**Enclosed laser cutting machine for sheet metal**

**Who needs it, and why**
Sheet-metal job shops cut mixed batches in two shifts a day. They need an enclosed machine that cuts flat sheet with a fibre laser and keeps cutting while the next sheet is loaded. We plan 200 machines a year.

**Goals**
- Cut anywhere on a 3000 x 1500 mm sheet.
- Carry sheets of up to 600 kg.
- Swap the cut sheet for the next within 25 s.
- Travel at 100 m/min along and across the sheet, accelerating at 10 m/s².
- Return to a point within 0.1 mm.
- Load sheets at 650 to 1000 mm above the floor.
- Clear scrap without anyone entering the machine.
- Let the operator watch the cut.

**Limits**
- Floor space 10 x 5.5 m with doors shut.
- Height 2.7 m, with any door in any position.
- Mass 6000 kg without sheets.
- Hot spatter and metal dust inside.

**Safety**
- Laser class 1 in normal use, to EN 60825-1.
- Stop functions to PL d, ISO 13849-1.

**Must connect to**
- Three-phase 400 V supply with neutral, 16.2 kW at most.
- The customer's fume extractor, by a 300 mm duct.
- A bought 2 kW fibre source, 600 x 660 x 900 mm, and a bought cutting head of about 5 kg.
- The customer's chiller, cutting gases and 6 bar air.

**Who makes it**
A steel fabrication shop. Its longest milling table is 2440 mm.

The designer's answer:

## What moves, and how hard

A 600 kg sheet of full size is 17 mm thick: 600 / (3 x 1.5 x 7850). With a pallet of about 300 kg it makes 900 kg. Moving that under a fixed head at 10 m/s² takes 9 kN, and the bed must be twice as long as the sheet. A gantry, carriage and head come to about 320 kg by estimate. So the sheet lies still and the gantry flies over it.

The nozzle travels 3000 mm along and 1520 mm across.

## Two sheets within ten metres

Three pallet places in line, one each side of the cutting place, take 3 x 3.3 = 9.9 m before any walls. One stand with two decks needs only two places. A lifting stand could bring both pallets to one level, but it must lift 900 kg. I fix the decks 152 mm apart and let the head reach both. The slat tips lie at 880 and 728 mm, and the nozzle runs from 718 to 1018 mm, so Z needs 300 mm.

The 152 mm is the pitch diameter of a 25-tooth sprocket for 12B chain. The upper chain runs pull the upper pallet and the lower runs pull the lower one, so one shaft sends them opposite ways. The gear motor gives 147 N m / 0.076 m = 1.93 kN. Two loaded pallets, 1800 kg, need about 0.5 kN to roll at 3% of their weight and 1.0 kN to reach 0.28 m/s in half a second.

The price is headroom. The upper pallet passes 38 mm above the lower slats, and 21 mm above a 17 mm sheet, so a cut part that has tipped up can hit it. Nothing in the model detects one yet: a light barrier across that gap, which stops the pallets, must be added.

At home, taper pins lock two tongues of the pallet. One pin sits in a hole and locates; the other sits in a slot and only keeps the pallet square.

## A bed that is also the fume duct

Two welded box girders of S235 carry the Y rails, with 8 mm walls and a height of 600 mm. Solid mineral castings of that size would weigh 2 x 4.26 x 0.2 x 0.6 x 2.4 = 2.5 t against about 1.05 t in steel, and would take the machine past 6 t. The hollow girders also carry air: fresh air enters through the left one, and fumes leave through three dampered openings in the right one to the 300 mm duct.

The rail seats must be milled after welding and stress relief. The girders are 4260 mm long and the table 2440 mm, so each seat is two bars of 2130 mm. The bars can be roughed on that table, but the welded bed, 2.54 m wide over its girders, does not fit it. It must go out to a mill that reaches both seats in one setting. Until that is arranged, the step where the bars meet is the least certain dimension in the machine.

## Driving 3 metres at 100 m/min

A 32 mm ball screw over 3.2 m whips at roughly 400 rpm, while a 40 mm lead would need 2500 rpm. So X and Y run on helical racks, with a 5:1 planetary reducer and a pinion that advances 200 mm a turn. The reducer's 5 arcmin of play is 5/21600 x 200 = 0.046 mm at the rack, about half the allowance.

Each end of the gantry has a 1.3 kW servo, good for 1245 N continuous and 3475 N peak at the rack. Each rotor adds about 33 kg of apparent mass (2.2 kg, 35 mm radius, geared). Y needs (320 + 67) x 10 = 3.9 kN of its 6.95 kN peak. X uses the same unit for about 110 kg, its rotor included, or 1.1 kN.

There is a catch. The motor gives 1.3 kW and 8.3 N m at 1500 rpm, but 100 m/min needs 2500 rpm. Torque near top speed must be measured. Braking depends on it too: with full peak force Y stops in 77 mm, and the buffers stand 90 mm past the stroke.

Z has a 400 W servo with a brake on a 16 x 10 ball screw. It gives 720 N against about 120 N of weight, and the brake holds the head when power is off.

## A beam that barely bends

The beam is a four-cell 6063 extrusion, 260 x 240 mm, with 10 mm side walls and 20 mm decks deep enough for rail threads. At 10 m/s² the carriage and the beam's own mass bend it sideways by about 0.04 mm over 2240 mm. A welded steel beam of equal mass would be about as stiff, but needs stress relief and more milling. At 200 a year the extrusion die is worth having, and 2150 mm fits the mill.

Aluminium on a steel bed has a drawback: a 10 K change makes a difference of 0.25 mm between the rails, which loads the guide blocks sideways. Both feet are rigid, so that load and the blocks' life must be worked out before release. If it is too much, one foot must be made to flex along the beam.

## Slats that burn, pallets that sag

Each pallet has 52 loose slats of 3 mm steel in laser-cut combs. They are burnt by the cut, so they lift out without tools. Three cross bearers, 80 x 40 x 4 mm, carry the combs. At full load a bearer takes about 1.7 kN and sags 2.6 mm over 1766 mm. The head's capacitive sensor follows the sheet, so I accept this and keep the decks thin.

Slag falls onto sloping shields and into three linked trolleys. A bar draws them out under the stand from its far end.

## Keeping the light in

Walls and roof are 1.5 mm folded trays, with strips lapping the seams. Four bought windows, OD 6+ at the laser's wavelength, let the operator watch.

A leaf 1070 mm long that slides straight up from a 2045 mm lintel would reach 3.1 m. A hinged leaf swings out over the stand and reaches 2.39 m at its handles. Two 1100 N gas springs act on a 148 mm lever and give 325 N m; the door, about 58 kg, needs about 290 N m. That margin is thin, and a tired spring would drop the door on someone. So the left one, beside the door's pull cord, has a locking tube on its rod. When the door is fully open the tube tips on to the end of the barrel, and it must be pushed straight before the door comes down. With both springs dead it holds the whole door, 290 / 0.148 = 1960 N, 6 mm out on each pin. That would put about 1100 MPa on the core of an M6 shoulder screw, all it can bear, so the eyes turn on 8 mm journals of S355, which see about 240 MPa. Shut, the springs stand at dead centre.

The pallets pass below the door, so a shutter rises 400 mm there once a pallet is home.

The trolleys' way in is shut only by a plate on their draw bar, so the plate carries a coded magnet, 5 mm from a switch behind the apron. The switch senses to 8 mm, so a pull of a few millimetres cuts the beam, while the plate still fills the way for its first 33 mm.

## How 200 a year are made

Plates and covers are laser-cut and bent; frames are sawn from hollow section and welded. Neither needs dedicated dies. Deep covers get one side as a separate piece, welded on after bending. Gantry plates are milled from 6061. Rails, racks, reducers, servos, head, source, cylinders and all electronics but one terminal board are bought.

## Cables, oil and stopping

Three cable chains of 200 mm radius carry fibre, water, gas, oil and wires. Bellows cover the X and Y guideways, and a central pump oils the blocks, racks and ball nut.

Stop buttons and the switches of doors and trolleys go to a safety relay on two channels. It opens the source's interlock at once; the drives brake, then lose torque 0.3 s later. Pallets and shutter move only while a button in sight of them is held.

## Building and servicing it

The bed is levelled first, then the stand, pallets and trolleys. Rails, gantry, carriage and head follow, then cabin, door and cabinet. A rear service door reaches the source, and the oil pump hangs outside.

Chain stretch uses up 21 mm at the pallet stops, or 0.55%. After that the pallet pins move by one pitch.

## Check against the brief

- **Sheet area:** met, 3000 x 1520 mm on both decks. Nothing is spare lengthwise, so a full sheet must be laid exactly in place. The pallets have no stops to lay it against yet; they must be added.
- **600 kg:** not met yet. The bearers are strong enough, with the sag above: 1.7 x 1.766 / 8 = 0.38 kN m puts about 33 MPa on them. But beside each chain idler only 29 mm of track is welded to the stand at its inner end. A 2.2 kN roller 65 mm out puts about 205 MPa on it, close to yield. The model has no support for these four track ends, and the fish plates leave no room for one under the lower tracks. Its shape and its weld to the stand must be worked out, clear of idlers, chains, rollers and fish plates, before a full load is put on.
- **Swap in 25 s:** met by calculation, about 19 s: 13 s of travel, 2 s of creep and 4 s of shutter.
- **100 m/min and 10 m/s²:** enough force at low speed; to be tested near top speed.
- **0.1 mm:** to be tested. Reducer play takes 0.046 mm, and the seat joint is the risk.
- **Loading height:** met, 728 and 880 mm.
- **Scrap and view of the cut:** met; three trolleys are drawn out from beyond the stand, and there are four windows of 600 x 410 mm.
- **Floor space:** met, 8.89 x 4.56 m over handle and latches, with the trolleys in. Drawing them right out takes another 6.6 m of clear floor, 5.5 m past the 10 m; the buyer must still be asked whether that is free.
- **Height:** met, 2.39 m with the door open.
- **Mass:** met by estimate, 5250 kg.
- **Supply:** met; source, drives, inverter and 24 V supply are rated at 12.5 kW together.
- **Connections:** met for duct (300 mm), source (600 x 660 x 900 mm), head (4.7 kg), and water, gas and air, which have ports on the service panel.
- **Class 1 and PL d:** to be tested; for PL d, the level of each stop function must first be worked out. Drawing out the trolleys cuts the beam within a few millimetres, and their way opens only after 33 mm.
- **Two shifts in spatter and dust:** to be tested.

design.py (build123d, millimetres) builds the pieces and their assembly, and ends with product, the parts list, where each made piece names the folder of its shop programs. Its other words: bodies: what moves as one, the first standing still; joins: how the copies of a body hold; joints: a tree, each at 0 in the pose drawn; stops: copies that meet at the end of a range; loops: pins that close a linkage; couples: gears, screws, belts and cables; cables: drawn only; order: each copy with the way it comes from, and how far; show: about six seconds of the product at work; slings: cloth or cord fast to two bodies; carries: the load of its use; yearly: how many are made in a year; spec: the ratings, loads, sizes and flows of such a product; drives: what moves each axis; tools: tool points with their payload. Part 1 of 7:

FILE: design.py
"""Enclosed 3015 fibre laser cutter: flying gantry, two exchange pallets, lift door, console and cabinet."""
import math
from contextlib import contextmanager
from itertools import product as combinations

from build123d import *


X, Y, Z = Vector(1, 0, 0), Vector(0, 1, 0), Vector(0, 0, 1)
CUT, STANDING = Mode.SUBTRACT, (Align.CENTER, Align.CENTER, Align.MIN)
SIDES = (1, -1)  # right, left
PITCH = {3: 0.5, 4: 0.7, 5: 0.8, 6: 1, 8: 1.25, 10: 1.5, 12: 1.75, 16: 2, 18: 1, 20: 2.5}
CLEAR = {3: 3.4, 4: 4.5, 5: 5.5, 6: 6.6, 8: 9, 10: 11, 12: 13, 16: 17.5}
SINK = {3: 6.5, 5: 9.5, 6: 11, 8: 14, 10: 17}  # counterbores for cap screws
RIVET_NUTS = {4: (6.1, 8.5, 4.5), 5: (7.1, 10, 5.5), 6: (9.1, 11, 6.5), 8: (11.1, 15, 8)}  # hole, length as set, thread length
NUT_HOLE = {m: sizes[0] for m, sizes in RIVET_NUTS.items()}


def at(x=0, y=0, z=0, up=Z, along=None):
    return Plane((x, y, z), x_dir=along, z_dir=up).location


def row(count, pitch, middle=0):
    return [middle + (k - (count - 1) / 2) * pitch for k in range(count)]


def both(size, middle=0):
    return [middle + size, middle - size]


def grid(xs, ys, zs):
    return [Vector(p) for p in combinations(*[v if isinstance(v, (list, tuple)) else [v] for v in (xs, ys, zs)])]


def seen(frame, points):
    """Points of a frame, as the frame's parent sees them."""
    return [(frame * Pos(p)).position for p in points]


def shifted(points, way):
    return [p + way for p in points]


# ---------------------------------------------------------------- sizes: bed
TABLE_Z = 880
GIRDER_X, GIRDER_IN, GIRDER_OUT, GIRDER_T = 1170, 1075, 1265, 8
BED_Y, BED_HALF, BED_NOSE = 2020, 2130, -415  # middle of the rails, half the girder's length, front of the tracks
BED_FRONT, BED_BACK = BED_Y - BED_HALF, BED_Y + BED_HALF
SEAT_Z, SEAT_W = 850, 200  # the girder's top
SEAT_XS, SEAT_T, LAND_H = (-100, 50), 19, 3  # flat bar 150 x 25 on it, milled after welding; rail and rack lie against its land
GIRDER_LOW, GIRDER_HIGH, FLOOR_T = 260, SEAT_Z - SEAT_T - GIRDER_T, 10
LEG_YS = [40, 1140, 2240, 3340, 4040]
BED_TUBE, CROSS_Z = (160, 160, 6), 350
FOOT_Z, FOOT_PLATE, FOOT_T = 90, 180, 20
SHIELD_Z, SHIELD_DROP = 590, 260
ZONE_YS, DAMPER_Z, DAMPER_D, DAMPER_T, DAMPER_STROKE = row(3, 1100, 1690), 460, 220, 4, 40
DAMPER_SCREWS = grid(0, both(24), both(24))
DUCT_Y, DUCT_Z, DUCT_D = 3950, 540, 300
BED_EARTH = Vector(GIRDER_OUT, 100, 400)
TROLLEY, TROLLEY_T = (1720, 840, 95), 2
CASTOR_H, CASTOR_D = 90, 64
HITCH_Z, HITCH_SCREWS, LINK_T = CASTOR_H + 45, grid(both(32), 0, 0), 4
LINK_L = ZONE_YS[1] - ZONE_YS[0] - TROLLEY[1]
TRAIN_FRONT, TRAIN_BACK = ZONE_YS[0] - TROLLEY[1] / 2 - LINK_L, ZONE_YS[-1] + TROLLEY[1] / 2
DRAW_BAR, DRAW_Y, DRAW_T, DRAW_GRIP_Z = (40, 40, 2), -3560, 5, 500
GUIDE_TUBE, GUIDE_X, GUIDE_Z = (40, 50, 2), TROLLEY[0] / 2 + 6, 150

# the front under the door: a fixed apron, a shutter that rises behind the door's edge, and a guard over each chain
APRON_T, APRON_TOP, APRON_GAP = 5, 602, CASTOR_H + TROLLEY[2] + 5
APRON_BACK = BED_FRONT - GIRDER_T
APRON_FRONT = APRON_BACK - APRON_T
SHUTTER_HALF, SHUTTER_T, SHUTTER_Y, SHUTTER_STROKE = 995, 2, APRON_FRONT - 51, 400
LIFT_X, LIFT_BODY, LIFT_Z, LIFT_RODS = 936, (112, 46, 440), 140, both(39)
LIFT_SCREWS, LIFT_PORTS, LIFT_PLATE_SCREWS = grid(both(22.5), 0, [50, 410]), grid(0, 0, row(3, 17, 83)), grid(both(20), 0, 0)
GUARD_X, GUARD_END, GUARD_T, GUARD_TOP, GUARD_SCREW_YS = 970, -800, 2, 1000, [-470, -760]

# pallets and their drive
PALLET_HALF, PALLET_END, PALLET_TUBE = 963, 1650, (80, 100, 4)
BEARER_TUBE, BEARER_YS = (80, 40, 4), row(3, 780)
COMB_XS, COMB_T, COMB_H = row(4, 440), 4, 80
SLAT_YS, SLAT_L, SLAT_T, SLAT_FOOT, SLAT_TIP = row(52, 60), 1760, 3, 54, 114
TOOTH_PITCH, TOOTH_DEPTH = 32, 22
CHAIN_PITCH, SPROCKET_TEETH, CHAIN_H, CHAIN_X = 19.05, 25, 16.1, 1050  # roller chain 12B-1
DECK_GAP = 152  # the sprockets' pitch diameter
DECK_ZS = [TABLE_Z - SLAT_TIP, TABLE_Z - SLAT_TIP - DECK_GAP]
PALLET_Y, PALLET_HOME = -160, 1690
CHAIN_FEED = SPROCKET_TEETH * CHAIN_PITCH / 360  # millimetres a degree
AXLE_Z, WHEEL_D, WHEEL_YS, WHEEL_BLOCK_T = 50, 60, row(3, 1350), 25
LUG_T, LUG_H, LUG_SCREWS = 20, 40, [Vector(850, 0, 50), Vector(930, 0, 30), Vector(930, 0, 70)]
TRACK_W, TRACK_T, TRACK_END = 75, 12, 3380
TRACK_ZS = [z + AXLE_Z - WHEEL_D / 2 for z in DECK_ZS]
SHAFT_Y, SHAFT_Z, SHAFT_D, SHAFT_HALF = 3480, DECK_ZS[0] + AXLE_Z - DECK_GAP / 2, 25, 1060
CHAIN_LINKS, TAKE_UP = 448, (-45, 8)  # the idler's M16 axle slides in slots, pushed by a jack screw
PIN_LINKS = 217  # whole pitches from one pallet's pin round the drive sprocket to the other's
PALLET_STROKE = round((PIN_LINKS - SPROCKET_TEETH / 2) * CHAIN_PITCH - 2 * (SHAFT_Y - PALLET_HOME - PALLET_END - LUG_T / 2), 1)
PALLET_YS = [PALLET_Y, 2 * PALLET_HOME - PALLET_STROKE - PALLET_Y]
IDLER_Y, IDLER_SLEEVE = SHAFT_Y - (CHAIN_LINKS - SPROCKET_TEETH) / 2 * CHAIN_PITCH, (88.9, 4)
SLOT_Y, SLOT_PLATE_T, JACK_X, JACK_L, JACK_HOLE = IDLER_Y + sum(TAKE_UP) / 2, 10, 1110, 200, 19
PAD, PAD_YS, PAD_SCREWS = (24, 200, 6), row(4, 950, 1480), grid(0, both(70), 0)  # a slack chain slides on them
KEY_X, KEY_L, GEAR_KEY_L, KEY_W, KEY_DEPTH = 1036, 32, 80, 8, 4  # keys DIN 6885 8 x 7
KEYWAYS = [(KEY_X, KEY_L), (0, GEAR_KEY_L), (-KEY_X, KEY_L)]
PILLOW_X, PILLOW_H, PILLOW_BOLTS, PILLOW_PAD = 950, 36.5, both(52.5), 50  # UCP205
DRIVE_BEAM_TOP = SHAFT_Z - PILLOW_H - PILLOW_PAD
GEAR_PAD_T, GEAR_SCREWS = 20, grid(both(68), both(50), 0)
POST_X, POST_HALF, POST_T, POST_FOOT, POST_TOP = 600, 65, 20, 535, 960
POST_Y = SHAFT_Y - BED_TUBE[0] / 2 - POST_T
POST_BUFFERS = grid(-35, 0, [z + AXLE_Z for z in DECK_ZS])

# pallet lock: at home two tongues of the pallet reach through the posts, and taper pins go through them
TONGUE, TONGUE_X, TONGUE_Z, TONGUE_SLOT = (50, 110, 12), 25, 70, 28
PIN_D, PIN_TIP, PIN_TAPER, PIN_STROKE = 20, 8, 15, 35
LOCK_BODY, LOCK_BODY_SCREWS = (56, 50, 110), grid(both(22), 0, [15, 100])
LOCK_PORTS = grid(-LOCK_BODY[0] / 2, LOCK_BODY[1] / 2, row(3, 18, 66))  # two for air, and the socket of its switches
PIN_AT = Vector(0, POST_Y + POST_T + LOCK_BODY[1] / 2 - PALLET_HOME - PALLET_END, TONGUE[2] / 2)  # on a tongue
LOCK_SEATS = grid(TONGUE_X, POST_T, [z + TONGUE_Z + TONGUE[2] / 2 + 4 for z in DECK_ZS])
PRONG_XS, PRONG_L, PRONG_ROOT = (70, 90), 105, 15  # the right tongue's prong passes beside the post, in front of the switches
SWITCH_PLATE_X, SWITCH_PLATE_T = TONGUE_X + PRONG_XS[1] + 15, 8  # it stands behind the buffers' stroke
SLOW_DOWN = 65  # the prong passes the first switch this far from home, and stops at the second
POST_SWITCHES = grid(SWITCH_PLATE_X, [PALLET_HOME + PALLET_END + PRONG_L - POST_Y - 2 - d for d in (SLOW_DOWN, 0)], [z + TONGUE_Z for z in DECK_ZS])

# outer stand
STAND_NEAR, STAND_FAR, STAND_TOP, STAND_TUBE = -420, -3430, 860, (150, 300, 5)
STAND_X, STAND_LOW = GIRDER_IN + STAND_TUBE[0] / 2, STAND_TOP - STAND_TUBE[1]
STAND_LEG, STAND_LEG_YS = (120, 120, 4), row(3, 1395, -1955)
BRACKET_YS, TRACK_STOP_Y = row(4, 800, -2140), STAND_FAR + 62  # the buffers leave room for the chains to stretch
BRACKET = (50, 5, 80)  # equal angle: leg, wall, length
FISH_Z, FISH_T, FISH_BED_YS, FISH_STAND_YS = 590, 6, [-385, -335], [-450, -500]
STAND_PLATE_T = 3
STOP_BOX, STOP_BOX_AT, STOP_BOX_SCREWS = (68, 68, 50), Vector(STAND_TUBE[0] / 2, -3330, 780), grid(both(25), 0, 0)

# profile rails: rail width, height, waist, hole pitch, screw, counterbore depth; block height, gap, width, length, steel length, hole pitches, thread depth
RAIL_30 = dict(w=28, h=26, waist=20.5, pitch=80, m=8, sink=12, top=45, gap=6, wide=60, long=97.4, steel=70, bx=40, by=40, deep=10)
RAIL_25 = dict(w=23, h=22, waist=16.6, pitch=60, m=6, sink=9, top=40, gap=5.5, wide=48, long=84, steel=58, bx=35, by=35, deep=8)
RAIL_20 = dict(w=20, h=17.5, waist=14.6, pitch=60, m=5, sink=8.5, top=30, gap=4.6, wide=44, long=77.5, steel=50.5, bx=36, by=32, deep=6)

# rack and pinion, helical module 2, and the drive unit that X and Y share
MODULE, HELIX, PINION_TEETH, PINION_LEAD, REDUCTION = 2, 19.53, 30, 200, 5
PINION_R, RACK_PITCH = PINION_LEAD / math.tau, PINION_LEAD / PINION_TEETH
RACK_SIDE, RACK_HOLE_BACK, RACK_HOLE_PITCH, RACK_SINK = 24, 14, 125, 7
DRIVE_Z, DRIVE_PLATE, DRIVE_SCREWS, DRIVE_SLOT, DRIVE_HOLE = 80, (200, 130, 15), grid(both(85), both(25), 0), 14, 92
REDUCER_H, REDUCER_SPIGOT, REDUCER_SCREWS = 110, 80, grid(both(35.4), both(35.4), 0)
SERVO_SIDE, SERVO_H, SERVO_SCREWS = 130, 150, grid(both(51.3), both(51.3), 0)
STOP_SCREWS, STOP_H, BUFFER_Z, BUFFER_L = grid(0, [-34, -51], 0), 30, 18, 20
SWITCH_SCREWS, SWITCH_H = grid(0, [-34, -44], 0), 12
SWITCH_LEAD, SWITCH_SINK, STRIKER_T, STRIKER_LOW, PLEAT = 4, 4, 8, SWITCH_H + 2, 25
Y_OVERRUN, X_OVERRUN = 90, 60  # from the stroke's end to the buffers: room to brake from full speed past a limit switch
LIMIT_FLAG, LIMIT_FLAG_TOP, LIMIT_FLAG_SCREWS = (16, 100, 2), 39, grid(0, 0, [25, 33])  # it holds a limit switch on all the way to the buffer
SWITCH_PORT, OILER_H, OILER_SCREWS = 14, 16, grid(both(28), 0, 0)

# gantry; each guideway has a frame on its seat with y along the travel
GANTRY_Y, Y_STROKE = 1200, 3000
Y_RAIL_X, Y_RAIL_HOLES, Y_PINION_X, Y_RACK_HOLES, Y_BLOCK_YS = -50, 46, 40, 26, both(135)
Y_STOP_X, Y_SWITCH_X = 82, -91
LAND_XS = (Y_RAIL_X + RAIL_30["w"] / 2, Y_PINION_X - PINION_R + MODULE - RACK_SIDE)
FOOT_HALF, FOOT_SIDE, FOOT_THICK, LEG_IN, LEG_H, LEG_SLOPE = 190, 120, 20, -365, 75, 15
FOOT_TOP = RAIL_30["top"] + FOOT_THICK
LEG_BOLTS, BEAM_DOWELS, FOOT_DOWELS = grid([-290, -140], both(100), 0), grid(-200, both(100), 0), grid(-230, both(100), 0)
DOWEL_DEPTH, DOWEL_SLOT = 10.5, (12, 8.02)  # one dowel of each pair stands in a slot
LEG_POCKET_XS, LEG_POCKET_W, LEG_POCKET_H, LEG_POCKET_R = (-310, -120), 150, 50, 16
Y_STRIKER_SCREWS, COVER_SCREWS = grid(both(80), 0, 55), grid(both(55), 0, 84)
DRIP_Y, DRIP_INLET = 62, 5.5  # a nozzle beside each pinion drips oil on its rack
Y_DRIP = Vector(Y_PINION_X - PINION_R, DRIP_Y, RAIL_30["top"])
Y_REACH = Y_STROKE / 2 + FOOT_HALF + STRIKER_T + Y_OVERRUN
Y_BELLOWS = dict(half=104, low=-10, high=38, pleats=88)
COVER_T, COVER_IN, COVER_OUT, COVER_LOW, COVER_TOP, COVER_LEAN = 2, -92, 113, 68, 455, 7
COVER_HALF, BULKHEAD_X = FOOT_HALF + STRIKER_T + COVER_T, GIRDER_X + COVER_IN - COVER_T
COVER_PORT, COVER_PORT_AT = (80, 80, 10), Vector(40, 0, 330)
CHEEK_FRAME, CHEEK_SCREWS = Pos(COVER_OUT + 4, 0, COVER_TOP) * Rot(0, -COVER_LEAN, 0), grid(-18, 0, [-60, -330])
BEAM_HALF, BEAM_D, BEAM_H, BEAM_Z = 1075, 260, 240, SEAT_Z + FOOT_TOP + LEG_H
BEAM_WALL, BEAM_DECK, BEAM_WEB, BEAM_SHOULDER = 10, 20, 8, 4
STRIP_Z, STRIP_XS = 238, row(6, 400)
SEATS = [Pos(s * GIRDER_X, BED_Y, SEAT_Z) * Rot(0, 0, 90 - 90 * s) for s in SIDES]
ENDS = [Pos(s * GIRDER_X, GANTRY_Y, SEAT_Z) * Rot(0, 0, 90 - 90 * s) for s in SIDES]
BEAM = Pos(0, GANTRY_Y - BEAM_D / 2, BEAM_Z)  # origin under the middle of the front face
DECK = Pos(0, BEAM_D / 2, BEAM_H) * Rot(0, 0, 90)  # the X guideway on the beam

# carriage: the beam's frame, shifted along x
CARRIAGE_X, X_STROKE = 70, 1520
X_RAIL_XS, X_RAIL_HOLES, X_PINION_X, X_RACK_HOLES, X_BLOCK_YS = both(90), 32, 30, 14, both(65)
X_STOP_X, X_SWITCH_X = 50, -50
SADDLE_HALF, SADDLE_FRONT, SADDLE_BACK, SADDLE_T = 107, -30, 275, 25
SADDLE_Z = BEAM_H + RAIL_25["top"]
X_STRIKER_SCREWS, HOUSING_SCREWS = grid(both(35), 0, 52), grid(both(90), 0, 90)
X_DRIP = Vector(-DRIP_Y, BEAM_D / 2 + X_PINION_X - PINION_R, SADDLE_Z)
X_REACH = X_STROKE / 2 + SADDLE_HALF + STRIKER_T + X_OVERRUN
X_BELLOWS = dict(half=108, low=15, high=44, pleats=44)
GUSSET_X, GUSSET_T, GUSSET_YS, Z_BASE_SCREW_ZS = 25, 16, [15, 65], [292, 380, 530]
HOUSING_HALF, HOUSING_FRONT, HOUSING_BACK, HOUSING_TOP, HOOD_T = SADDLE_HALF + STRIKER_T + 2, -114, 420, 700, 1.5
HOOD_SCREWS = grid(0, [70, 380], 660) + grid(0, 90, 400)
HATCH_YS, HATCH_ZS, HATCH_SCREWS, HOOD_RETURN = (110, 360), (370, 630), grid(0, [97, 373], [385, 500, 615]), 60  # the X servo comes out here
HOOD_SIDE_SCREWS = {1: HOOD_SCREWS[:2] + HATCH_SCREWS, -1: HOOD_SCREWS}
Z_COVER_FRONT, Z_COVER_LOW, Z_COVER_TOP, Z_COVER_SCREWS = -308, 258, 780, grid(0, -101, [330, 660])
RETURN = 25  # deep covers end in a short flange, to which their last side is welded
Z_COVER_KNEE, Z_COVER_NOSE = -220, 93
Z_PANEL_SCREWS = grid(both(74), Z_COVER_FRONT, [325, 758])
CARRIAGE = BEAM * Pos(CARRIAGE_X, 0, 0)
BEAM_OILER, CARRIAGE_OILER, OIL_PORT_Y = at(800, BEAM_D, 60, Y, X), Pos(0, 252, SADDLE_Z + SADDLE_T), 40

# Z unit
Z_RANGE = [-175, 125]
Z_BASE_HALF, Z_BASE_FRONT, Z_TROUGH, Z_TROUGH_HALF, Z_BASE_LOW, Z_BASE_TOP = 90, -90, -50, 40, 10, 560
Z_RAIL_XS, Z_RAIL_HOLES, Z_RAIL_Z, Z_BLOCK_ZS = both(66), 9, 285, [250, 370]
SLIDE_BACK, SLIDE_T = Z_BASE_FRONT - RAIL_20["top"], 15
SLIDE_FRONT = SLIDE_BACK - SLIDE_T
SCREW_Y, THREAD_LOW, THREAD_HIGH, SCREW_LEAD, NUT_Z = -75, 65, 480, 10, 280
NUT_SCREWS = [Vector(19, 0, 0).rotate(Axis.Z, a) for a in (0, 45, 135, 180, 225, 315)]
NUT_BLOCK_SCREWS = grid(both(22), 0, [NUT_Z + 10, NUT_Z + 30])
FIXED_SCREWS, FLOATING_SCREWS = grid(both(23), 0, [6, 19]), grid(both(23), 0, -10)  # BK12, BF12
Z_PLATE_T, Z_PLATE_SCREWS, Z_SERVO_SCREWS = 12, grid(both(66), [-75, -45], 0), grid(both(24.75), both(24.75), 0)
COUPLING_Z, COUPLING_SCREW_ZS, LOCK_NUT = 519, [6, 31], (22, 8)
SPATTER_SCREWS = grid(both(66), -50, Z_BASE_LOW)
FLAG_X, FLAG_Z, FLAG_HALF, FLAG_T = Z_BASE_HALF + STRIKER_LOW, 405, 15, 2
FLAG_SCREWS = grid(FLAG_X, SLIDE_BACK - SLIDE_T / 2, both(8, FLAG_Z))
Z_SWITCH_FRAMES = [at(Z_BASE_HALF, SLIDE_BACK + 4, FLAG_Z + z + math.copysign(FLAG_HALF + 5, z), X, Z) for z in Z_RANGE]
MAST_SCREWS, BRACKET_T = grid(both(18), 0, 402), 5
SLIDE_OILER = at(0, SLIDE_FRONT - BRACKET_T, 452, -Y, Z)

# cutting head: origin at the nozzle's tip
HEAD_Y, NOZZLE_Z = -200, -97
HEAD_SCREWS = grid(both(52), 0, [197, 397])
FOCUS_Z, FOCUS_STROKE = 150, 20  # the focal length: at mid stroke the focus lies at the tip
HEAD = CARRIAGE * Pos(0, HEAD_Y, NOZZLE_Z)

# cable chains: width, height, radius, link pitch, straight lengths of the fixed and the moving run
LINK_WALL = 1.5
Y_CHAIN = dict(w=110, h=56, r=200, pitch=80, fixed=1250, moving=430)
X_CHAIN = dict(w=110, h=56, r=200, pitch=68, fixed=720, moving=780)
Z_CHAIN = dict(w=104, h=50, r=200, pitch=50, fixed=205, moving=260)
CHAIN_SCREWS = [14, 34]  # from a run's end
TRAY_Y, TRAY_Z, TRAY_HALF, TRAY_T, TRAY_SCREWS = 505, 180, 80, 2, both(65)
TRAY_LEFT, TRAY_RIGHT, TRAY_ARM_XS = -1300, 1420, row(4, 640)
ARM_REACH, ARM_T, ARM_SCREWS = TRAY_Y - BEAM_D, 6, grid(both(16), 0, -40)
TROUGH_X, TROUGH_Z, TROUGH_YS, TROUGH_ARM_YS = GIRDER_OUT + ARM_REACH, 370, (300, 2500), row(4, 650, 1405)
X_LOOP = Vector(-760, TRAY_Y, TRAY_Z + TRAY_T + X_CHAIN["h"] / 2 + X_CHAIN["r"])  # in the beam's frame
Y_LOOP = Vector(TROUGH_X, 1200, TROUGH_Z + TRAY_T + Y_CHAIN["h"] / 2 + Y_CHAIN["r"])
Z_LOOP = Vector(0, -35, 910)  # in the carriage's frame
X_SHELF_Z, Y_SHELF_Z = X_LOOP.Z + X_CHAIN["r"] - X_CHAIN["h"] / 2, Y_LOOP.Z + Y_CHAIN["r"] - Y_CHAIN["h"] / 2 - SEAT_Z
X_FIXED_SCREWS = grid([X_LOOP.X + X_CHAIN["fixed"] - d for d in CHAIN_SCREWS], TRAY_Y, TRAY_Z + TRAY_T)
X_MOVING_SCREWS = grid([X_LOOP.X + X_CHAIN["moving"] - d - CARRIAGE_X for d in CHAIN_SCREWS], TRAY_Y, X_SHELF_Z)
Y_FIXED_SCREWS = grid(TROUGH_X, [Y_LOOP.Y + Y_CHAIN["fixed"] - d for d in CHAIN_SCREWS], TROUGH_Z + TRAY_T)
Y_MOVING_SCREWS = grid(TROUGH_X - GIRDER_X, [Y_LOOP.Y + Y_CHAIN["moving"] - d - GANTRY_Y for d in CHAIN_SCREWS], Y_SHELF_Z)  # in the frame of the gantry's right end
Z_CHAIN_BACK, Z_CHAIN_FRONT = both(Z_CHAIN["r"] - Z_CHAIN["h"] / 2, Z_LOOP.Y)  # inner faces of its runs
Z_FIXED_SCREWS = grid(0, Z_CHAIN_BACK, [Z_LOOP.Z - Z_CHAIN["fixed"] + d for d in CHAIN_SCREWS])
Z_MOVING_SCREWS = grid(0, Z_CHAIN_FRONT, [Z_LOOP.Z - Z_CHAIN["moving"] + d for d in CHAIN_SCREWS])
SHELF_SCREWS, ANCHOR_SCREWS = grid(both(70), HOUSING_BACK, 540), grid(both(35), 100, HOUSING_TOP)
HOUSING_PORT, HOUSING_PORT_AT = (180, 82, 10), at(0, HOUSING_BACK - 2, X_SHELF_Z + 47, Y, X)
HOOD_PORT, HOOD_PORT_AT = (100, 72, 5), at(0, Z_CHAIN_BACK + 39, HOUSING_TOP, Z, X)
HANGER_SCREWS = grid(FOOT_SIDE, [60, 170], FOOT_TOP - FOOT_THICK / 2)  # the right foot plate tows the Y chain
HANGER_YS, HANGER_SHELF_Y, HANGER_TOP, HANGER_STEP = (40, 455), 385, 72, -30

# cabin
CABIN_HALF, CABIN_FRONT, CABIN_BACK, CABIN_H = 1800, 200, 5200, 2340
CABIN_RAIL, CABIN_POST, TAB_T, TAB_H, TAB_SCREW_ZS = (50, 80, 3), (50, 50, 3), 5, 170, [105, 150]
FRAME_X = CABIN_HALF - CABIN_POST[0] / 2
POST_YS = [CABIN_FRONT + CABIN_POST[1] / 2, CABIN_BACK - CABIN_POST[1] / 2]
SKIN, PANEL_PITCH, PANEL_DEPTH, PANEL_SCREW_XS = 1.5, 700, 45, both(250)
PANEL_YS, PANEL_XS = row(7, PANEL_PITCH, (CABIN_FRONT + CABIN_BACK) / 2), row(5, PANEL_PITCH)
WINDOW_BAY, SERVICE_BAY, DOOR_BAY = 2, 5, 1
RAIL_ZS = [CABIN_RAIL[1] / 2, CABIN_H - CABIN_RAIL[1] / 2]
WALL_RIB_L, ROOF_RIB_L, RIB_TUBE = 1970, 3480, (30, 40, 1.5)
CROSS_RIB, CROSS_RIB_REACH = (30, 20, 1.5), 343
SIDE_RIB_ZS, BACK_RIB_ZS, WINDOW_RIB_ZS = [850, 1750], [1270], [850, 2015]
WALL_L, ROOF_L, LAP_W = CABIN_H - 4, 2 * CABIN_HALF, 36  # a strip laps each seam, so that no light passes
WINDOW, PANE_T, CLAMP_T = (600, 410), 5, 2
WINDOW_SCREWS = grid(row(3, 245), both(228), 0) + grid(both(323), both(130), 0)
SIDE_WINDOW = at(0, 350, 0, -Z, Y)  # on a wall panel
CAMERA_AT, CAMERA_SCREWS = Vector(290, 765, 0), grid(0, both(18), 0)
SERVICE_UNITS = {name: Vector(170, y, 0) for name, y in (("Gas regulator", -400), ("Gas valve block", -640), ("Water manifold", -860), ("Damper valve block", -1020))}
SERVICE_PORTS = {"Gas regulator": [], "Gas valve block": grid(row(3, 40), 0, 0), "Water manifold": grid(row(4, 32), 0, 0), "Damper valve block": grid(0, 0, 0), "Oil pump": grid(both(20), 0, 0)}
PUMP_AT, PANEL_EARTH = at(-170, 100, SKIN, -Z, -X), Vector(-30, -280, 0)  # the oil pump hangs outside, away from the oxygen
SERVICE_SCREWS, POST_EARTH_Z = grid(both(70), 0, 0), 400
HEADER_XS, HEADER_U, HEADER_OUT = row(5, 500), 62, 54.5
GABLE_T, GABLE_SCREWS = 3, grid(FRAME_X, 0, [125, CABIN_H - 125]) + grid([1200, 1600], 0, RAIL_ZS[1] - 20)

# hinged doors of cabin and cabinet: x across from the hinges' side, y up, z out of the wall
SERVICE_OPENING, CABINET_OPENING, SERVICE_DOOR = (520, 1800), (750, 910), Pos(0, -150, SKIN)
LEAF_LAP, LEAF_GAP, LEAF_T, LEAF_SWING, LEAF_RIB_IN, GASKET = 25, 3.5, 2, 120, 100, (15, 5)
KNUCKLE_R, KNUCKLE_Z, HINGE_IN, LATCH_IN, LATCH_D, LATCH_TURN, CAM_T = 7, 9, 120, 30, 22, 90, 3
HINGE_SCREWS, HINGE_SEAT = grid(-13.5, both(22), -KNUCKLE_Z), 8
SERVICE_SENSOR = SERVICE_DOOR * Pos(SERVICE_OPENING[0] / 2, 600, 0)
SENSOR_SCREWS, SENSOR_MAGNET_SCREWS = grid(38, both(11), 0), grid(-22, both(11), 0)
INNER_STOP = at(302, 130, 0, -Z, Y)  # on the wall panel

# slanted front and door: x across, y up the slope from the hinge, z outward
HINGE_Z, LEAN, DOOR_SWING, ROD_D = 2045, 10, 94, 25
FRONT = Pos(0, 0, HINGE_Z) * Rot(90 - LEAN, 0, 0)
DOOR = FRONT * Rot(-DOOR_SWING, 0, 0)
OPENING, FACE, FASCIA_T, PILLAR_R, SEAM_Z = 1115, 50, 2, 300, 2090


def slope(z, out=FACE):
    """How far up the slanted front the height z lies."""
    return (z - HINGE_Z - out * math.sin(math.radians(LEAN))) / math.cos(math.radians(LEAN))


JAMB_TUBE, JAMB_TOP = (60, 120, 3), 230
JAMB_EARTH = Vector(OPENING + JAMB_TUBE[0], slope(400), -12)
LINER_XS, LINER_US, LINER_T = (1070, 1165), (-975, -80), 2
TRIM_EDGES = [1417, 1238]  # inner edge of the red trim, right and left
TRIM_SCREWS = [grid([edge + 30, 1770], [slope(z) for z in (100, 800, 1440)], FACE) + grid(1770, slope(1960), FACE) for edge in TRIM_EDGES]
DOOR_HALF, DOOR_LOW, DOOR_HIGH, DOOR_LIP = 1110, -1070, 40, 80  # its lip lies behind the header
DOOR_INSIDE = FACE - SKIN
STILE_TUBE, STILE_X, DOOR_RIB, DOOR_RIB_U = (40, 50, 2), 1088, (30, 20, 1.5), -390
DOOR_WINDOWS = [at(x, -722, DOOR_INSIDE, -Z, X) for x in both(650)]
HINGE_PLATE_X, HINGE_PLATE_T, SLEEVE_X, SLEEVE_L, EYE_X = 1060, 8, 935, 135, -165
WING_X, WING_SCREWS = 1176, grid(1094, row(4, 290, -580), FACE)
HANDLES, HANDLE_SCREWS = grid(both(900), -985, FACE), grid(both(100), 0, 0)  # reached from beside the stand
STRUT_L, STRUT_STROKE, STRUT_X, STRUT_FOOT, STRUT_SKEW = 504, 200, 1041, 467, 5  # gas spring 10/22, its upper eye near the hinge so that its stroke lets the door shut
STRUT_ARM = STRUT_FOOT * math.cos(math.radians(DOOR_SWING)) + math.sqrt(STRUT_L**2 - (STRUT_FOOT * math.sin(math.radians(DOOR_SWING))) ** 2)
STRUT_LINE = -Y.rotate(Axis.X, STRUT_SKEW)  # both pins lie on it when the door is shut
STUD_X, JOURNAL, SLEEVE_PLAY = STRUT_X + 6, (7.96, 12), 0.4  # a strut's eye turns on the stud's journal
BLOW_GUN = FRONT * at(12 - OPENING, -470, -38, Y, -X)
PULL_AT, PULL_D, PULL_Z = Vector(WING_X, -990, 68), 6, 1750  # a cord on the left wing pulls the door down
LOCK_U, LOCK_SCREWS, MAGNET_SCREWS = -870, grid(0, 0, [-24, -44]), grid(both(9), 0, 0)
SWITCH_SPACER = 15  # brings a door switch in line with its magnet, and off the steel
GATE = at(GUIDE_X, TRAIN_FRONT - TROLLEY_T, 50, -Y, X)  # one more switch, behind the trolleys' draw plate and below their trays
GATE_MAGNET, GATE_STRAP_T = GATE * Pos(-SWITCH_SPACER - 12.5, 0, -TROLLEY_T), 8

# console on the right pillar
MAIN_SWITCH, MAIN_SWITCH_SCREWS = Vector(1234, slope(1210), FACE), grid(both(36), 0, 0)
MAIN_BOX, MAIN_GLANDS = (100, 110, 90), grid(both(15), 0, 0)
STOP_BUTTON, EXCHANGE_BUTTON = grid(MAIN_SWITCH.X, [slope(1130), slope(1075)], FACE)
NOTICE = Vector(1412, slope(1865), FACE)
CONSOLE_X, CONSOLE_Z, CONSOLE_Y, CONSOLE_TUBE = 1460, 1250, -500, (50, 50, 3)
MOUNT_T, MOUNT_SCREWS, BACKING_US = 8, grid(both(20), both(62), 0), (-200, 80)
MOUNT = Vector(CONSOLE_X, slope(CONSOLE_Z, FACE + SKIN + MOUNT_T), FACE)
MONITOR, MONITOR_Y, MONITOR_Z, VESA = (520, 330, 45), -470, 1512, grid(both(50), both(50), 0)  # VESA 100
DESK, DESK_T, DESK_SCREWS = Pos(0, CONSOLE_Y, 1222) * Rot(20, 0, 0), 5, grid(both(140), -112, 0)

# cabinet
CABINET, CABINET_HALF, CABINET_END, CABINET_LOW, CABINET_TOP, CABINET_R, CABINET_T = Pos(2405, -190, 0), 325, 450, 80, 1190, 70, 2
CABINET_SCREWS = grid(0, both(390), [260, 670, 1080])
CABLEWAY, CABLEWAY_Y, CABLEWAY_Z = (200, 80, 2), 40, 135
CABLEWAY_PORT = (CABLEWAY[0] - 2 * CABLEWAY[2], CABLEWAY[1] - 2 * CABLEWAY[2], CABLEWAY[2])
CABINET_DOOR = CABINET * at(CABINET_HALF, 0, 670, X, Y)
FLOOR_EARTH, DOOR_EARTH = Vector(200, 300, 0), Vector(-190, -150, 0)
CARRIER_TUBE, CARRIER_ZS, BACKPLATE_X, BACKPLATE_T = (30, 30, 3), [260, 1085], -225, 4
BACKPLATE = at(BACKPLATE_X + BACKPLATE_T, 0, 0, X, Y)
BACKPLATE_SCREWS = grid(both(345), CARRIER_ZS, 0)
FAN_AT, OUTLET_AT, FAN_SCREWS, FAN_D, GRILLE_H = Vector(0, -340, 0), Vector(0, 340, 0), grid(both(52.5), both(52.5), 0), 114, 14  # the fan blows filtered air in
# name: width, height, depth, places on the backplate
DEVICES = {
    "Servo drive": (70, 180, 180, grid(row(3, 85, -200), 960, 0)),
    "Z servo drive": (40, 168, 170, grid(-40, 960, 0)),
    "Pallet inverter": (72, 142, 140, grid(45, 960, 0)),
    "Height controller": (60, 160, 120, grid(135, 960, 0)),
    "Controller": (120, 180, 90, grid(250, 960, 0)),
    "Power supply": (215, 115, 30, grid(240, 715, 0)),
    "Safety relay": (45, 100, 115, grid(100, 715, 0)),
    "Contactor": (45, 80, 90, grid([-10, 45], 715, 0)),
    "IO module": (70, 100, 70, grid(-78, 715, 0)),
    "Breaker row": (180, 85, 70, grid(-230, 505, 0)),
    "Mains filter": (90, 130, 60, grid(-50, 505, 0)),
    "Relay row": (200, 80, 70, grid(190, 505, 0)),
    "Terminal row": (600, 50, 45, grid(0, 320, 0)),
}
DUCT_ROWS, DUCT_SCREW_XS = [825, 615, 400], both(280)
BOARD, BOARD_AT, BOARD_SCREWS, STANDOFF_H = (160, 100, 2), Vector(-200, 715, 0), grid(both(75), both(45), 0), 10
BOARD_BANKS, BOARD_OUTPUTS, BOARD_SUPPLY, BOARD_PLUGS = grid(row(3, 44), -44.5, 0), grid(row(8, 12, 12), 44.3, 0), Vector(-56, 44.3, 0), [Vector(0, -8, 0), Vector(12, 6, 0)]
BOARD_PROPS = grid(0, row(3, 35), 0)  # posts behind the terminals and plugs
BOARD_INPUTS = [bank + X * x for bank in BOARD_BANKS for x in row(4, 10.5)]
SOURCE_AT = Vector(1150, 4750, 0)
SHEET, SHEET_AT = (1250, 1500, 1.5), Vector(-140, 640, TABLE_Z)


# ---------------------------------------------------------------- features
def rect(xs, ys, r=0):
    return [(x, y, r) if r else (x, y) for x, y in ((xs[0], ys[0]), (xs[1], ys[0]), (xs[1], ys[1]), (xs[0], ys[1]))]


def mirrored(half):
    """The corners of one half, followed by their mirror images across x = 0."""
    return half + [(-c[0], *c[1:]) for c in half[::-1]]


def outline(corners):
    """A face through corners (x, y) or (x, y, radius)."""
    points = [tuple(c[:2]) for c in corners]
    if sum(a[0] * b[1] - a[1] * b[0] for a, b in zip(points, points[1:] + points[:1])) < 0:
        points.reverse()
    with BuildSketch(mode=Mode.PRIVATE) as face:
        Polygon(*points, align=None)
        for radius in sorted({c[2] for c in corners if len(c) > 2}):
            spots = [c[:2] for c in corners if c[2:] == (radius,)]
            fillet([v for v in face.vertices() if any(math.dist((v.X, v.Y), p) < 1e-4 for p in spots)], radius)
    return face.sketch


def slab(corners, span, plane=Plane.XY, mode=Mode.ADD):
    """Extrudes an outline between two heights over a plane."""
    extrude(plane.offset(min(span)) * outline(corners), amount=abs(span[1] - span[0]), dir=plane.z_dir, mode=mode)


def across(corners, ys, mode=Mode.ADD):
    """Extrudes an outline in x and z between two values of y."""
    slab(corners, (-ys[0], -ys[1]), Plane.XZ, mode)


def along(corners, xs, mode=Mode.ADD):
    """Extrudes an outline in y and z between two values of x."""
    slab(corners, xs, Plane.YZ, mode)


def block(xs, ys, zs, mode=Mode.ADD):
    slab(rect(xs, ys), zs, mode=mode)


def blocks(points, sizes, mode=Mode.ADD):
    with Locations(*points):
        Box(*sizes, mode=mode)


def folded(path, t, radius=None):
    """The section of a bent sheet that lies left of path; radius is the inner one."""
    radius, points = radius or t, [Vector(p) for p in path]
    lefts = [Z.cross(b - a).normalized() for a, b in zip(points, points[1:])]
    near, far = [], []
    for p, a, b in zip(points, lefts[:1] + lefts, lefts + lefts[-1:]):
        q, turn = p + (a + b) * (t / (1 + a.dot(b))), a.cross(b).Z
        radii = [(), ()] if abs(turn) < 1e-9 else [(radius + t,), (radius,)][:: 1 if turn > 0 else -1]
        near.append((p.X, p.Y, *radii[0]))
        far.append((q.X, q.Y, *radii[1]))
    return near + far[::-1]


def port(opening, frame):
    """Cuts a way for cables, of a width, height and corner radius, through a sheet."""
    w, h, r = opening
    slab(rect(both(w / 2), both(h / 2), r), both(3), Plane(frame), CUT)


def tube(section, axis, span, middle=(0, 0)):
    """A hollow section along x, y or z; its width and height lie on the other two axes, in their order."""
    w, h, wall = section
    make = {"x": along, "y": across, "z": lambda corners, zs, mode: slab(corners, zs, mode=mode)}[axis]
    make(rect(both(w / 2, middle[0]), both(h / 2, middle[1]), 2 * wall), span, Mode.ADD)
    make(rect(both(w / 2 - wall, middle[0]), both(h / 2 - wall, middle[1]), wall), span, CUT)


def rods(points, way, d, length, mode=Mode.ADD):
    with Locations(*[at(*p, up=way) for p in points]):
        Cylinder(d / 2, length, align=STANDING, mode=mode)


def holes(points, way, d, depth):
    rods(points, way, d, depth, CUT)


def tapped(points, way, m, depth):
    """Blind threads, drilled three pitches deeper."""
    holes(points, way, m, depth)
    holes(points, way, m - PITCH[m], depth + 3 * PITCH[m])


def reamed(points, way, d, depth):
    holes(points, way, d, depth)
    holes(points, way, d - 0.2, depth + 1)


def dowel_seats(points):
    """A reamed hole and a slot, in a face that looks up."""
    reamed(points[:1], -Z, 8, DOWEL_DEPTH)
    with BuildSketch(mode=Mode.PRIVATE) as slot:
        SlotOverall(*DOWEL_SLOT, rotation=90)
    extrude(Pos(points[1]) * slot.sketch, amount=-DOWEL_DEPTH, mode=CUT)


def counterbored(points, way, m, sink, depth):
    holes(points, way, SINK[m], sink)
    holes(points, way, CLEAR[m], depth)


def countersunk(points, way, m, depth):
    with Locations(*[at(*p, up=-way) for p in points]):
        CounterSinkHole(CLEAR[m] / 2, 1.125 * m, depth, 90)


def turned(profile, mode=Mode.ADD):
    """Revolves (radius, z) corners about z."""
    revolve(Plane.XZ * outline(profile), axis=Axis.Z, mode=mode)


def hexagon(flats, zs, mode=Mode.ADD):
    slab([tuple(Vector(flats / math.sqrt(3), 0).rotate(Axis.Z, 60 * k))[:2] for k in range(6)], zs, mode=mode)


ORIGIN = [Vector()]


# ---------------------------------------------------------------- hole patterns that several pieces share
def rail_holes(size, count):
    return grid(0, row(count, size["pitch"]), 0)


def block_holes(size):
    return grid(both(size["by"] / 2), both(size["bx"] / 2), 0)


def rack_holes(count):
    return grid(-RACK_HOLE_BACK, row(count, RACK_HOLE_PITCH), 0)


def end_frames(x, reach):
    """Two frames at the ends of a guideway, each facing the middle."""
    return [Pos(x, -e * reach, 0) * Rot(0, 0, 90 - 90 * e) for e in SIDES]


def spread(frames, points):
    return [p for frame in frames for p in seen(frame, points)]


Y_RAIL_AT, X_RAIL_ATS = Pos(Y_RAIL_X, 0, 0), [Pos(x, 0, 0) for x in X_RAIL_XS]
Y_RACK_AT, X_RACK_AT = Pos(Y_PINION_X - PINION_R, 0, 0), Pos(X_PINION_X - PINION_R, 0, 0)
Y_STOP_ATS, X_STOP_ATS = end_frames(Y_STOP_X, Y_REACH + BUFFER_L), end_frames(X_STOP_X, X_REACH + BUFFER_L)
Y_SWITCH_ATS, X_SWITCH_ATS = end_frames(Y_SWITCH_X, Y_REACH - Y_OVERRUN - SWITCH_LEAD), end_frames(X_SWITCH_X, X_REACH - X_OVERRUN - SWITCH_LEAD)
Y_BLOCK_ATS = [Pos(Y_RAIL_X, y, 0) for y in Y_BLOCK_YS]
X_BLOCK_ATS = [DECK * Pos(x, y, 0) for x in X_RAIL_XS for y in X_BLOCK_YS]
Z_RAIL_ATS = [at(x, Z_BASE_FRONT, Z_RAIL_Z, -Y, X) for x in Z_RAIL_XS]
Z_BLOCK_ATS = [at(x, Z_BASE_FRONT, z, -Y, X) for x in Z_RAIL_XS for z in Z_BLOCK_ZS]
Y_DRIVE_AT, X_DRIVE_AT = Pos(Y_PINION_X, 0, DRIVE_Z) * Rot(0, 0, -90), DECK * Pos(X_PINION_X, 0, DRIVE_Z) * Rot(0, 0, -90)
Y_STRIKER_ATS = [Rot(0, 0, a) * Pos(0, -FOOT_HALF, 0) for a in (0, 180)]
X_STRIKER_ATS = [DECK * Rot(0, 0, a) * Pos(0, -SADDLE_HALF, 0) for a in (0, 180)]
BULKHEAD_PORTS = grid(COVER_IN, both(X_SWITCH_X), BEAM_Z + BEAM_H + SWITCH_H / 2 - SEAT_Z)
TRAY_ARM_ATS = [Pos(x, BEAM_D, TRAY_Z) for x in TRAY_ARM_XS]
TROUGH_ARM_ATS = [Pos(GIRDER_OUT, y, TROUGH_Z) * Rot(0, 0, -90) for y in TROUGH_ARM_YS]
TRAY_HOLES = grid(0, [ARM_REACH + y for y in TRAY_SCREWS], 0)


def level(points, x=None, y=None, z=None):
    """The same pattern on another face."""
    return [Vector(p.X if x is None else x, p.Y if y is None else y, p.Z if z is None else z) for p in points]


def around(middles, pattern):
    return [m + p for m in middles for p in pattern]


# ---------------------------------------------------------------- bed
def make_inner_wall():
    with BuildPart() as wall:
        along(rect((BED_NOSE, BED_BACK), (GIRDER_LOW, GIRDER_HIGH)), (0, GIRDER_T))
        along(rect((BED_NOSE, SHUTTER_Y), (GIRDER_HIGH, STAND_TOP + STAND_PLATE_T)), (0, GIRDER_T))  # the chain guard lies on its nose
        holes(grid(0, ZONE_YS, DAMPER_Z), X, DAMPER_D, GIRDER_T)  # fume inlets
        holes(grid(0, FISH_BED_YS, FISH_Z), X, 8, GIRDER_T)
    return wall.part


def make_outer_wall():
    with BuildPart() as wall:
        along(rect((BED_FRONT, BED_BACK), (GIRDER_LOW, GIRDER_HIGH)), (0, GIRDER_T))
        holes(grid(0, DUCT_Y, DUCT_Z), X, DUCT_D - 6, GIRDER_T)  # exhaust on the right, fresh air on the left
        holes(grid(0, ZONE_YS, DAMPER_Z), X, 17.5, GIRDER_T)
        holes(around(grid(0, ZONE_YS, DAMPER_Z), DAMPER_SCREWS), X, 6, GIRDER_T)
        holes(level(spread(TROUGH_ARM_ATS, ARM_SCREWS), x=0), X, 8, GIRDER_T)
        holes(level([BED_EARTH], x=0), X, 6, GIRDER_T)
    return wall.part


def make_girder_rib():
    half, snip = GIRDER_X - GIRDER_IN - GIRDER_T, 12
    with BuildPart() as rib:
        across(mirrored([(half - snip, GIRDER_LOW), (half, GIRDER_LOW + snip), (half, GIRDER_HIGH - snip), (half - snip, GIRDER_HIGH)]), both(GIRDER_T / 2))
        across(rect(both(60), (GIRDER_LOW + 50, GIRDER_HIGH - 50), 40), both(GIRDER_T), CUT)  # the girder is the fume duct
    return rib.part


def make_girder_floor():
    with BuildPart() as floor:
        block(both(SEAT_W / 2), both(BED_HALF), (-FLOOR_T, 0))
    return floor.part


def make_girder_end():
    half, inner, wide = SEAT_W / 2, GIRDER_IN + GIRDER_T - GIRDER_X, Y_BELLOWS["half"] + PLEAT
    low, shoulder, top = GIRDER_LOW - FLOOR_T - SEAT_Z, Y_BELLOWS["low"] - 2, Y_BELLOWS["high"] + PLEAT + 2
    with BuildPart() as end:
        across([(inner, low), (half, low), (half, shoulder), (wide, shoulder), (wide, top, 5), (-wide, top, 5), (-wide, shoulder), (-half, shoulder), (-half, GIRDER_HIGH - SEAT_Z), (inner, GIRDER_HIGH - SEAT_Z)], both(GIRDER_T / 2))
        holes(grid(Y_SWITCH_X, -GIRDER_T / 2, SWITCH_H / 2), Y, SWITCH_PORT, GIRDER_T)  # way for the limit switch's cable
    return end.part


def make_girder_top():
    with BuildPart() as top:
        block(both(SEAT_W / 2), both(BED_HALF), (-SEAT_T - GIRDER_T, -SEAT_T))
        holes(level(spread(Y_STOP_ATS, STOP_SCREWS), z=-SEAT_T), -Z, 6, GIRDER_T)
    return top.part


def make_rail_seat():
    """Half of a girder's seat, as the longest mill table is 2440 long"""
    with BuildPart() as seat:
        block(SEAT_XS, (0, BED_HALF), (-SEAT_T, 0))
        block(LAND_XS, (0, BED_HALF), (0, LAND_H))
        holes([p for p in seen(Y_RAIL_AT, rail_holes(RAIL_30, Y_RAIL_HOLES)) if p.Y > 0], -Z, 8, SEAT_T)
        holes([p for p in seen(Y_RACK_AT, rack_holes(Y_RACK_HOLES)) if p.Y > 0], -Z, 6, SEAT_T)
        tapped(seen(Y_SWITCH_ATS[1], SWITCH_SCREWS), -Z, 3, 6)
    return seat.part


def make_mirrored_rail_seat():
    return handed(make_rail_seat(), Plane.XZ)


def make_cross_tube():
    with BuildPart() as cross:
        tube(BED_TUBE, "x", both(GIRDER_IN))
    return cross.part


def make_bed_leg():
    with BuildPart() as leg:
        tube(BED_TUBE, "z", (0, GIRDER_LOW - FLOOR_T - FOOT_Z - FOOT_T))
    return leg.part


def make_sole_plate():
    with BuildPart() as plate:
        slab(rect(both(FOOT_PLATE / 2), both(FOOT_PLATE / 2), 10), (0, FOOT_T))
        holes(ORIGIN, Z, 20, FOOT_T)
    return plate.part


def make_slag_shield():
    half = SHIELD_DROP * math.tan(math.radians(30))
    with BuildPart() as shield:
        along(folded([(-half, -SHIELD_DROP), (0, 0), (half, -SHIELD_DROP)], 3, 4), both(GIRDER_IN))
    return shield.part


def make_bed_track():
    with BuildPart() as track:
        block(both(TRACK_W / 2), (BED_NOSE, TRACK_END), both(TRACK_T / 2))
        holes(around(grid(CHAIN_X - GIRDER_IN + TRACK_W / 2, PAD_YS, TRACK_T / 2), PAD_SCREWS), -Z, 5, TRACK_T)
    return track.part


def make_chain_pad():
    w, length, t = PAD
    with BuildPart() as pad:
        slab(rect(both(w / 2), both(length / 2), 6), (0, t))
        countersunk(level(PAD_SCREWS, z=t), -Z, 5, t)
    return pad.part


def make_pillow_pad():
    with BuildPart() as pad:
        block(both(PILLOW_PAD / 2), both(70), (0, PILLOW_PAD))
        holes(grid(0, PILLOW_BOLTS, 0), Z, 12, PILLOW_PAD)
    return pad.part


def make_gear_pad():
    with BuildPart() as pad:
        slab(rect(both(85), both(65), 5), (0, GEAR_PAD_T))
        holes(GEAR_SCREWS, Z, 8, GEAR_PAD_T)
    return pad.part


def make_bed_stop_post():
    w, _, t = TONGUE
    with BuildPart() as post:
        across(rect(both(POST_HALF), (POST_FOOT, POST_TOP), 8), (0, POST_T))
        for z in DECK_ZS:
            across(rect(both(w / 2 + 6, TONGUE_X), both(t / 2 + 5, z + TONGUE_Z), 5), (0, POST_T), CUT)
        holes(POST_BUFFERS, Y, 8, POST_T)
        holes(around(LOCK_SEATS, LOCK_BODY_SCREWS), -Y, 6, POST_T)
    return post.part


def make_switch_plate():
    ys, zs = [p.Y for p in POST_SWITCHES], [p.Z for p in POST_SWITCHES]
    front, back, top = min(ys) - 18, max(ys) + 18, max(zs) + 20
    with BuildPart() as plate:
        along([(front, DRIVE_BEAM_TOP, 5), (back, DRIVE_BEAM_TOP), (back, top, 5), (front, top, 5)], (SWITCH_PLATE_X, SWITCH_PLATE_X + SWITCH_PLATE_T))
        holes(POST_SWITCHES, X, 18, SWITCH_PLATE_T)  # M18 x 1
    return plate.part


def make_apron():
    wide, shoulder = OPENING - 2, GIRDER_LOW - FLOOR_T - 2
    lifts = grid(both(LIFT_X), APRON_FRONT, LIFT_Z)
    with BuildPart() as apron:
        across(mirrored([(GUIDE_X, APRON_GAP), (GUIDE_X, 10), (wide, 10), (wide, shoulder), (GIRDER_IN, shoulder), (GIRDER_IN, APRON_TOP)]), (APRON_FRONT, APRON_BACK))
        holes(around(lifts, LIFT_SCREWS), Y, 6, APRON_T)
        holes(around(lifts, LIFT_PORTS), Y, 13, APRON_T)
    return apron.part

def make_shutter():
    """Up, it laps the apron, the chain guards and the door's lower rail."""
    back, low = APRON_FRONT - 3, APRON_GAP + 2
    with BuildPart() as shutter:
        along(folded([(back, low), (SHUTTER_Y, low), (SHUTTER_Y, APRON_TOP), (back, APRON_TOP)][::-1], SHUTTER_T), both(SHUTTER_HALF))
        for s in SIDES:  # beside the trolleys' way, where the cylinders stand, the web runs on down
            block((s * (GUIDE_X + 2), s * SHUTTER_HALF), (SHUTTER_Y, back), (low, low + 10), CUT)
            block((s * (GUIDE_X + 5), s * SHUTTER_HALF), (SHUTTER_Y, SHUTTER_Y + SHUTTER_T), (low - 60, low + 10))
        holes(around(grid(both(LIFT_X), APRON_FRONT - LIFT_BODY[1] / 2, APRON_TOP), LIFT_PLATE_SCREWS), -Z, CLEAR[6], SHUTTER_T)
    return shutter.part


def make_right_chain_guard():
    """Covers the idler, and screens the corner beside the shutter."""
    low, back = STAND_TOP + STAND_PLATE_T, SHUTTER_Y - 4
    with BuildPart() as guard:
        along(folded([(GUARD_END, low), (back, low), (back, GUARD_TOP)], GUARD_T), (GUARD_X, OPENING - 2))
        slab(rect((GIRDER_IN, STAND_X + 15), (GUARD_END, STAND_NEAR)), (low, low + GUARD_T))
        holes(grid(STAND_X, GUARD_SCREW_YS, low), Z, CLEAR[6], GUARD_T)
    return guard.part


def make_left_chain_guard():
    return handed(make_right_chain_guard())


def make_exhaust_duct():
    with BuildPart() as duct:
        rods(ORIGIN, X, DUCT_D, CABIN_HALF + 60 - GIRDER_OUT)
        holes(ORIGIN, X, DUCT_D - 4, CABIN_HALF)
    return duct.part


def make_damper_plate():
    with BuildPart() as plate:
        rods(ORIGIN, Z, DAMPER_D + 40, DAMPER_T)
        holes(ORIGIN, Z, CLEAR[8], DAMPER_T)
    return plate.part


def make_scrap_trolley():
    x, y, h = TROLLEY[0] / 2, TROLLEY[1] / 2, TROLLEY[2]
    with BuildPart() as tray:
        along(folded([(-y, h), (-y, 0), (y, 0), (y, h)], TROLLEY_T), both(x - 6))
        across(folded([(-x, h), (-x, 0), (x, 0), (x, h)], TROLLEY_T), both(y - 6))
        for s in SIDES:
            holes(level(HITCH_SCREWS, y=s * y, z=HITCH_Z - CASTOR_H), -Y * s, CLEAR[8], TROLLEY_T)
    return tray.part


def make_trolley_link():
    half = LINK_L / 2
    with BuildPart() as link:
        along(folded([(-half, 20), (-half, -25), (half, -25), (half, 20)], LINK_T), both(45))
        holes(level(HITCH_SCREWS, y=-half), Y, CLEAR[8], LINK_L)
    return link.part


def make_draw_plate():
    """Shuts the trolleys' way through the apron."""
    front, low, top = APRON_FRONT - 30, 15, APRON_GAP - 3
    with BuildPart() as plate:
        along(folded([(front, low), (TRAIN_FRONT, low), (TRAIN_FRONT, top), (front, top)], TROLLEY_T), both(GUIDE_X - 3))
        holes(level(HITCH_SCREWS, y=TRAIN_FRONT, z=HITCH_Z), -Y, CLEAR[8], TROLLEY_T)
        holes(seen(GATE_MAGNET, MAGNET_SCREWS), -Y, CLEAR[4], TROLLEY_T)
    return plate.part


def make_switch_strap():
    """Holds the draw plate's switch behind the apron."""
    with BuildPart() as strap:
        along(rect((APRON_BACK, TRAIN_FRONT - TROLLEY_T + 54), both(18, GATE.position.Z)), (GUIDE_X, GUIDE_X + GATE_STRAP_T))
        holes(seen(GATE, LOCK_SCREWS), X, 4, GATE_STRAP_T)
    return strap.part


def make_draw_bar():
    with BuildPart() as bar:
        tube(DRAW_BAR, "y", (DRAW_Y, TRAIN_FRONT - TROLLEY_T))
    return bar.part


def make_draw_handle():
    with BuildPart() as handle:
        along(folded([(DRAW_Y - 100, CASTOR_H), (DRAW_Y, CASTOR_H), (DRAW_Y, DRAW_GRIP_Z + 45)], DRAW_T), both(85))
        across(rect(both(60), both(20, DRAW_GRIP_Z), 15), (DRAW_Y - DRAW_T, DRAW_Y), CUT)
    return handle.part


def make_trolley_guide():
    with BuildPart() as guide:
        tube(GUIDE_TUBE, "y", (APRON_BACK, TRAIN_BACK))
    return guide.part


def make_trolley_stop():
    with BuildPart() as stop:
        tube(CABIN_RAIL, "x", both(GIRDER_X))
    return stop.part


# ---------------------------------------------------------------- outer stand
def make_right_stand_beam():
    half = STAND_TUBE[0] / 2
    with BuildPart() as beam:
        tube(STAND_TUBE, "y", (STAND_FAR, STAND_NEAR), (0, STAND_TOP - STAND_TUBE[1] / 2))
        holes(grid(-half, SLOT_Y, SHAFT_Z), X, math.ceil(IDLER_SLEEVE[0]), 2 * half)
        holes(grid(0, GUARD_SCREW_YS, STAND_TOP), -Z, 6, STAND_TUBE[2])
        holes(seen(at(*STOP_BOX_AT, X, Y), STOP_BOX_SCREWS), -X, 5, STAND_TUBE[2])
        holes(grid(-half, FISH_STAND_YS, FISH_Z), X, NUT_HOLE[8], STAND_TUBE[2])
    return beam.part


def make_left_stand_beam():
    return handed(make_right_stand_beam())


def make_idler_sleeve():
    """Welded through both walls, it keeps the idler's axle from crushing the beam."""
    half, (d, wall) = STAND_TUBE[0] / 2, IDLER_SLEEVE
    with BuildPart() as sleeve:
        rods(grid(-half, 0, 0), X, d, 2 * half)
        holes(grid(-half, 0, 0), X, d - 2 * wall, 2 * half)
        holes([Vector(JACK_X - STAND_X, d / 2, 0)], -Y, JACK_HOLE, 2 * wall)
    return sleeve.part


def make_slot_plate():
    d, wall = IDLER_SLEEVE
    with BuildPart() as plate:
        with BuildSketch():
            Circle(d / 2 - wall - 0.1)
            SlotCenterToCenter(TAKE_UP[1] - TAKE_UP[0], CLEAR[16], mode=CUT)
        extrude(amount=-SLOT_PLATE_T)
    return plate.part


def make_jack_plate():
    w, h, wall = STAND_TUBE
    with BuildPart() as plate:
        across(rect(both(w / 2 - wall - 0.1), both(h / 2 - wall - 0.1, STAND_TOP - h / 2), wall), both(SLOT_PLATE_T / 2))
        holes(grid(JACK_X - STAND_X, SLOT_PLATE_T / 2, SHAFT_Z), -Y, 16, SLOT_PLATE_T)
    return plate.part


def make_stand_cap():
    w, h, wall = STAND_TUBE
    with BuildPart() as cap:
        across(rect(both(w / 2 - 2), both(h / 2 - 2), 2 * wall - 2), both(1.5))
    return cap.part


def make_stand_top_plate():
    with BuildPart() as plate:
        block(both(STAND_TUBE[0] / 2 - 3), (STAND_FAR, STAND_NEAR), (0, STAND_PLATE_T))
        holes(grid(0, GUARD_SCREW_YS, 0), Z, 9, STAND_PLATE_T)
    return plate.part


def make_stand_leg():
    with BuildPart() as leg:
        tube(STAND_LEG, "z", (0, STAND_LOW - FOOT_Z - FOOT_T))
    return leg.part


def make_stand_tie():
    with BuildPart() as tie:
        tube(STAND_LEG, "x", both(STAND_X - STAND_LEG[0] / 2))
    return tie.part


def make_stand_track():
    half = TRACK_W / 2
    with BuildPart() as track:
        block(both(half), (STAND_FAR, STAND_NEAR), both(TRACK_T / 2))
        slab(rect((-2, half + 20), (IDLER_Y + TAKE_UP[0] - 92, IDLER_Y + TAKE_UP[1] + 92), 8), both(TRACK_T), mode=CUT)  # room for the idler
        holes(shifted(STOP_SCREWS, Vector(15 - half, TRACK_STOP_Y, TRACK_T / 2)), -Z, 6, TRACK_T)
    return track.part


def make_track_bracket():
    leg, wall, length = BRACKET
    with BuildPart() as bracket:
        slab([(0, 0), (leg, 0), (leg, wall), (wall, wall), (wall, leg), (0, leg)], both(length / 2))
    return bracket.part
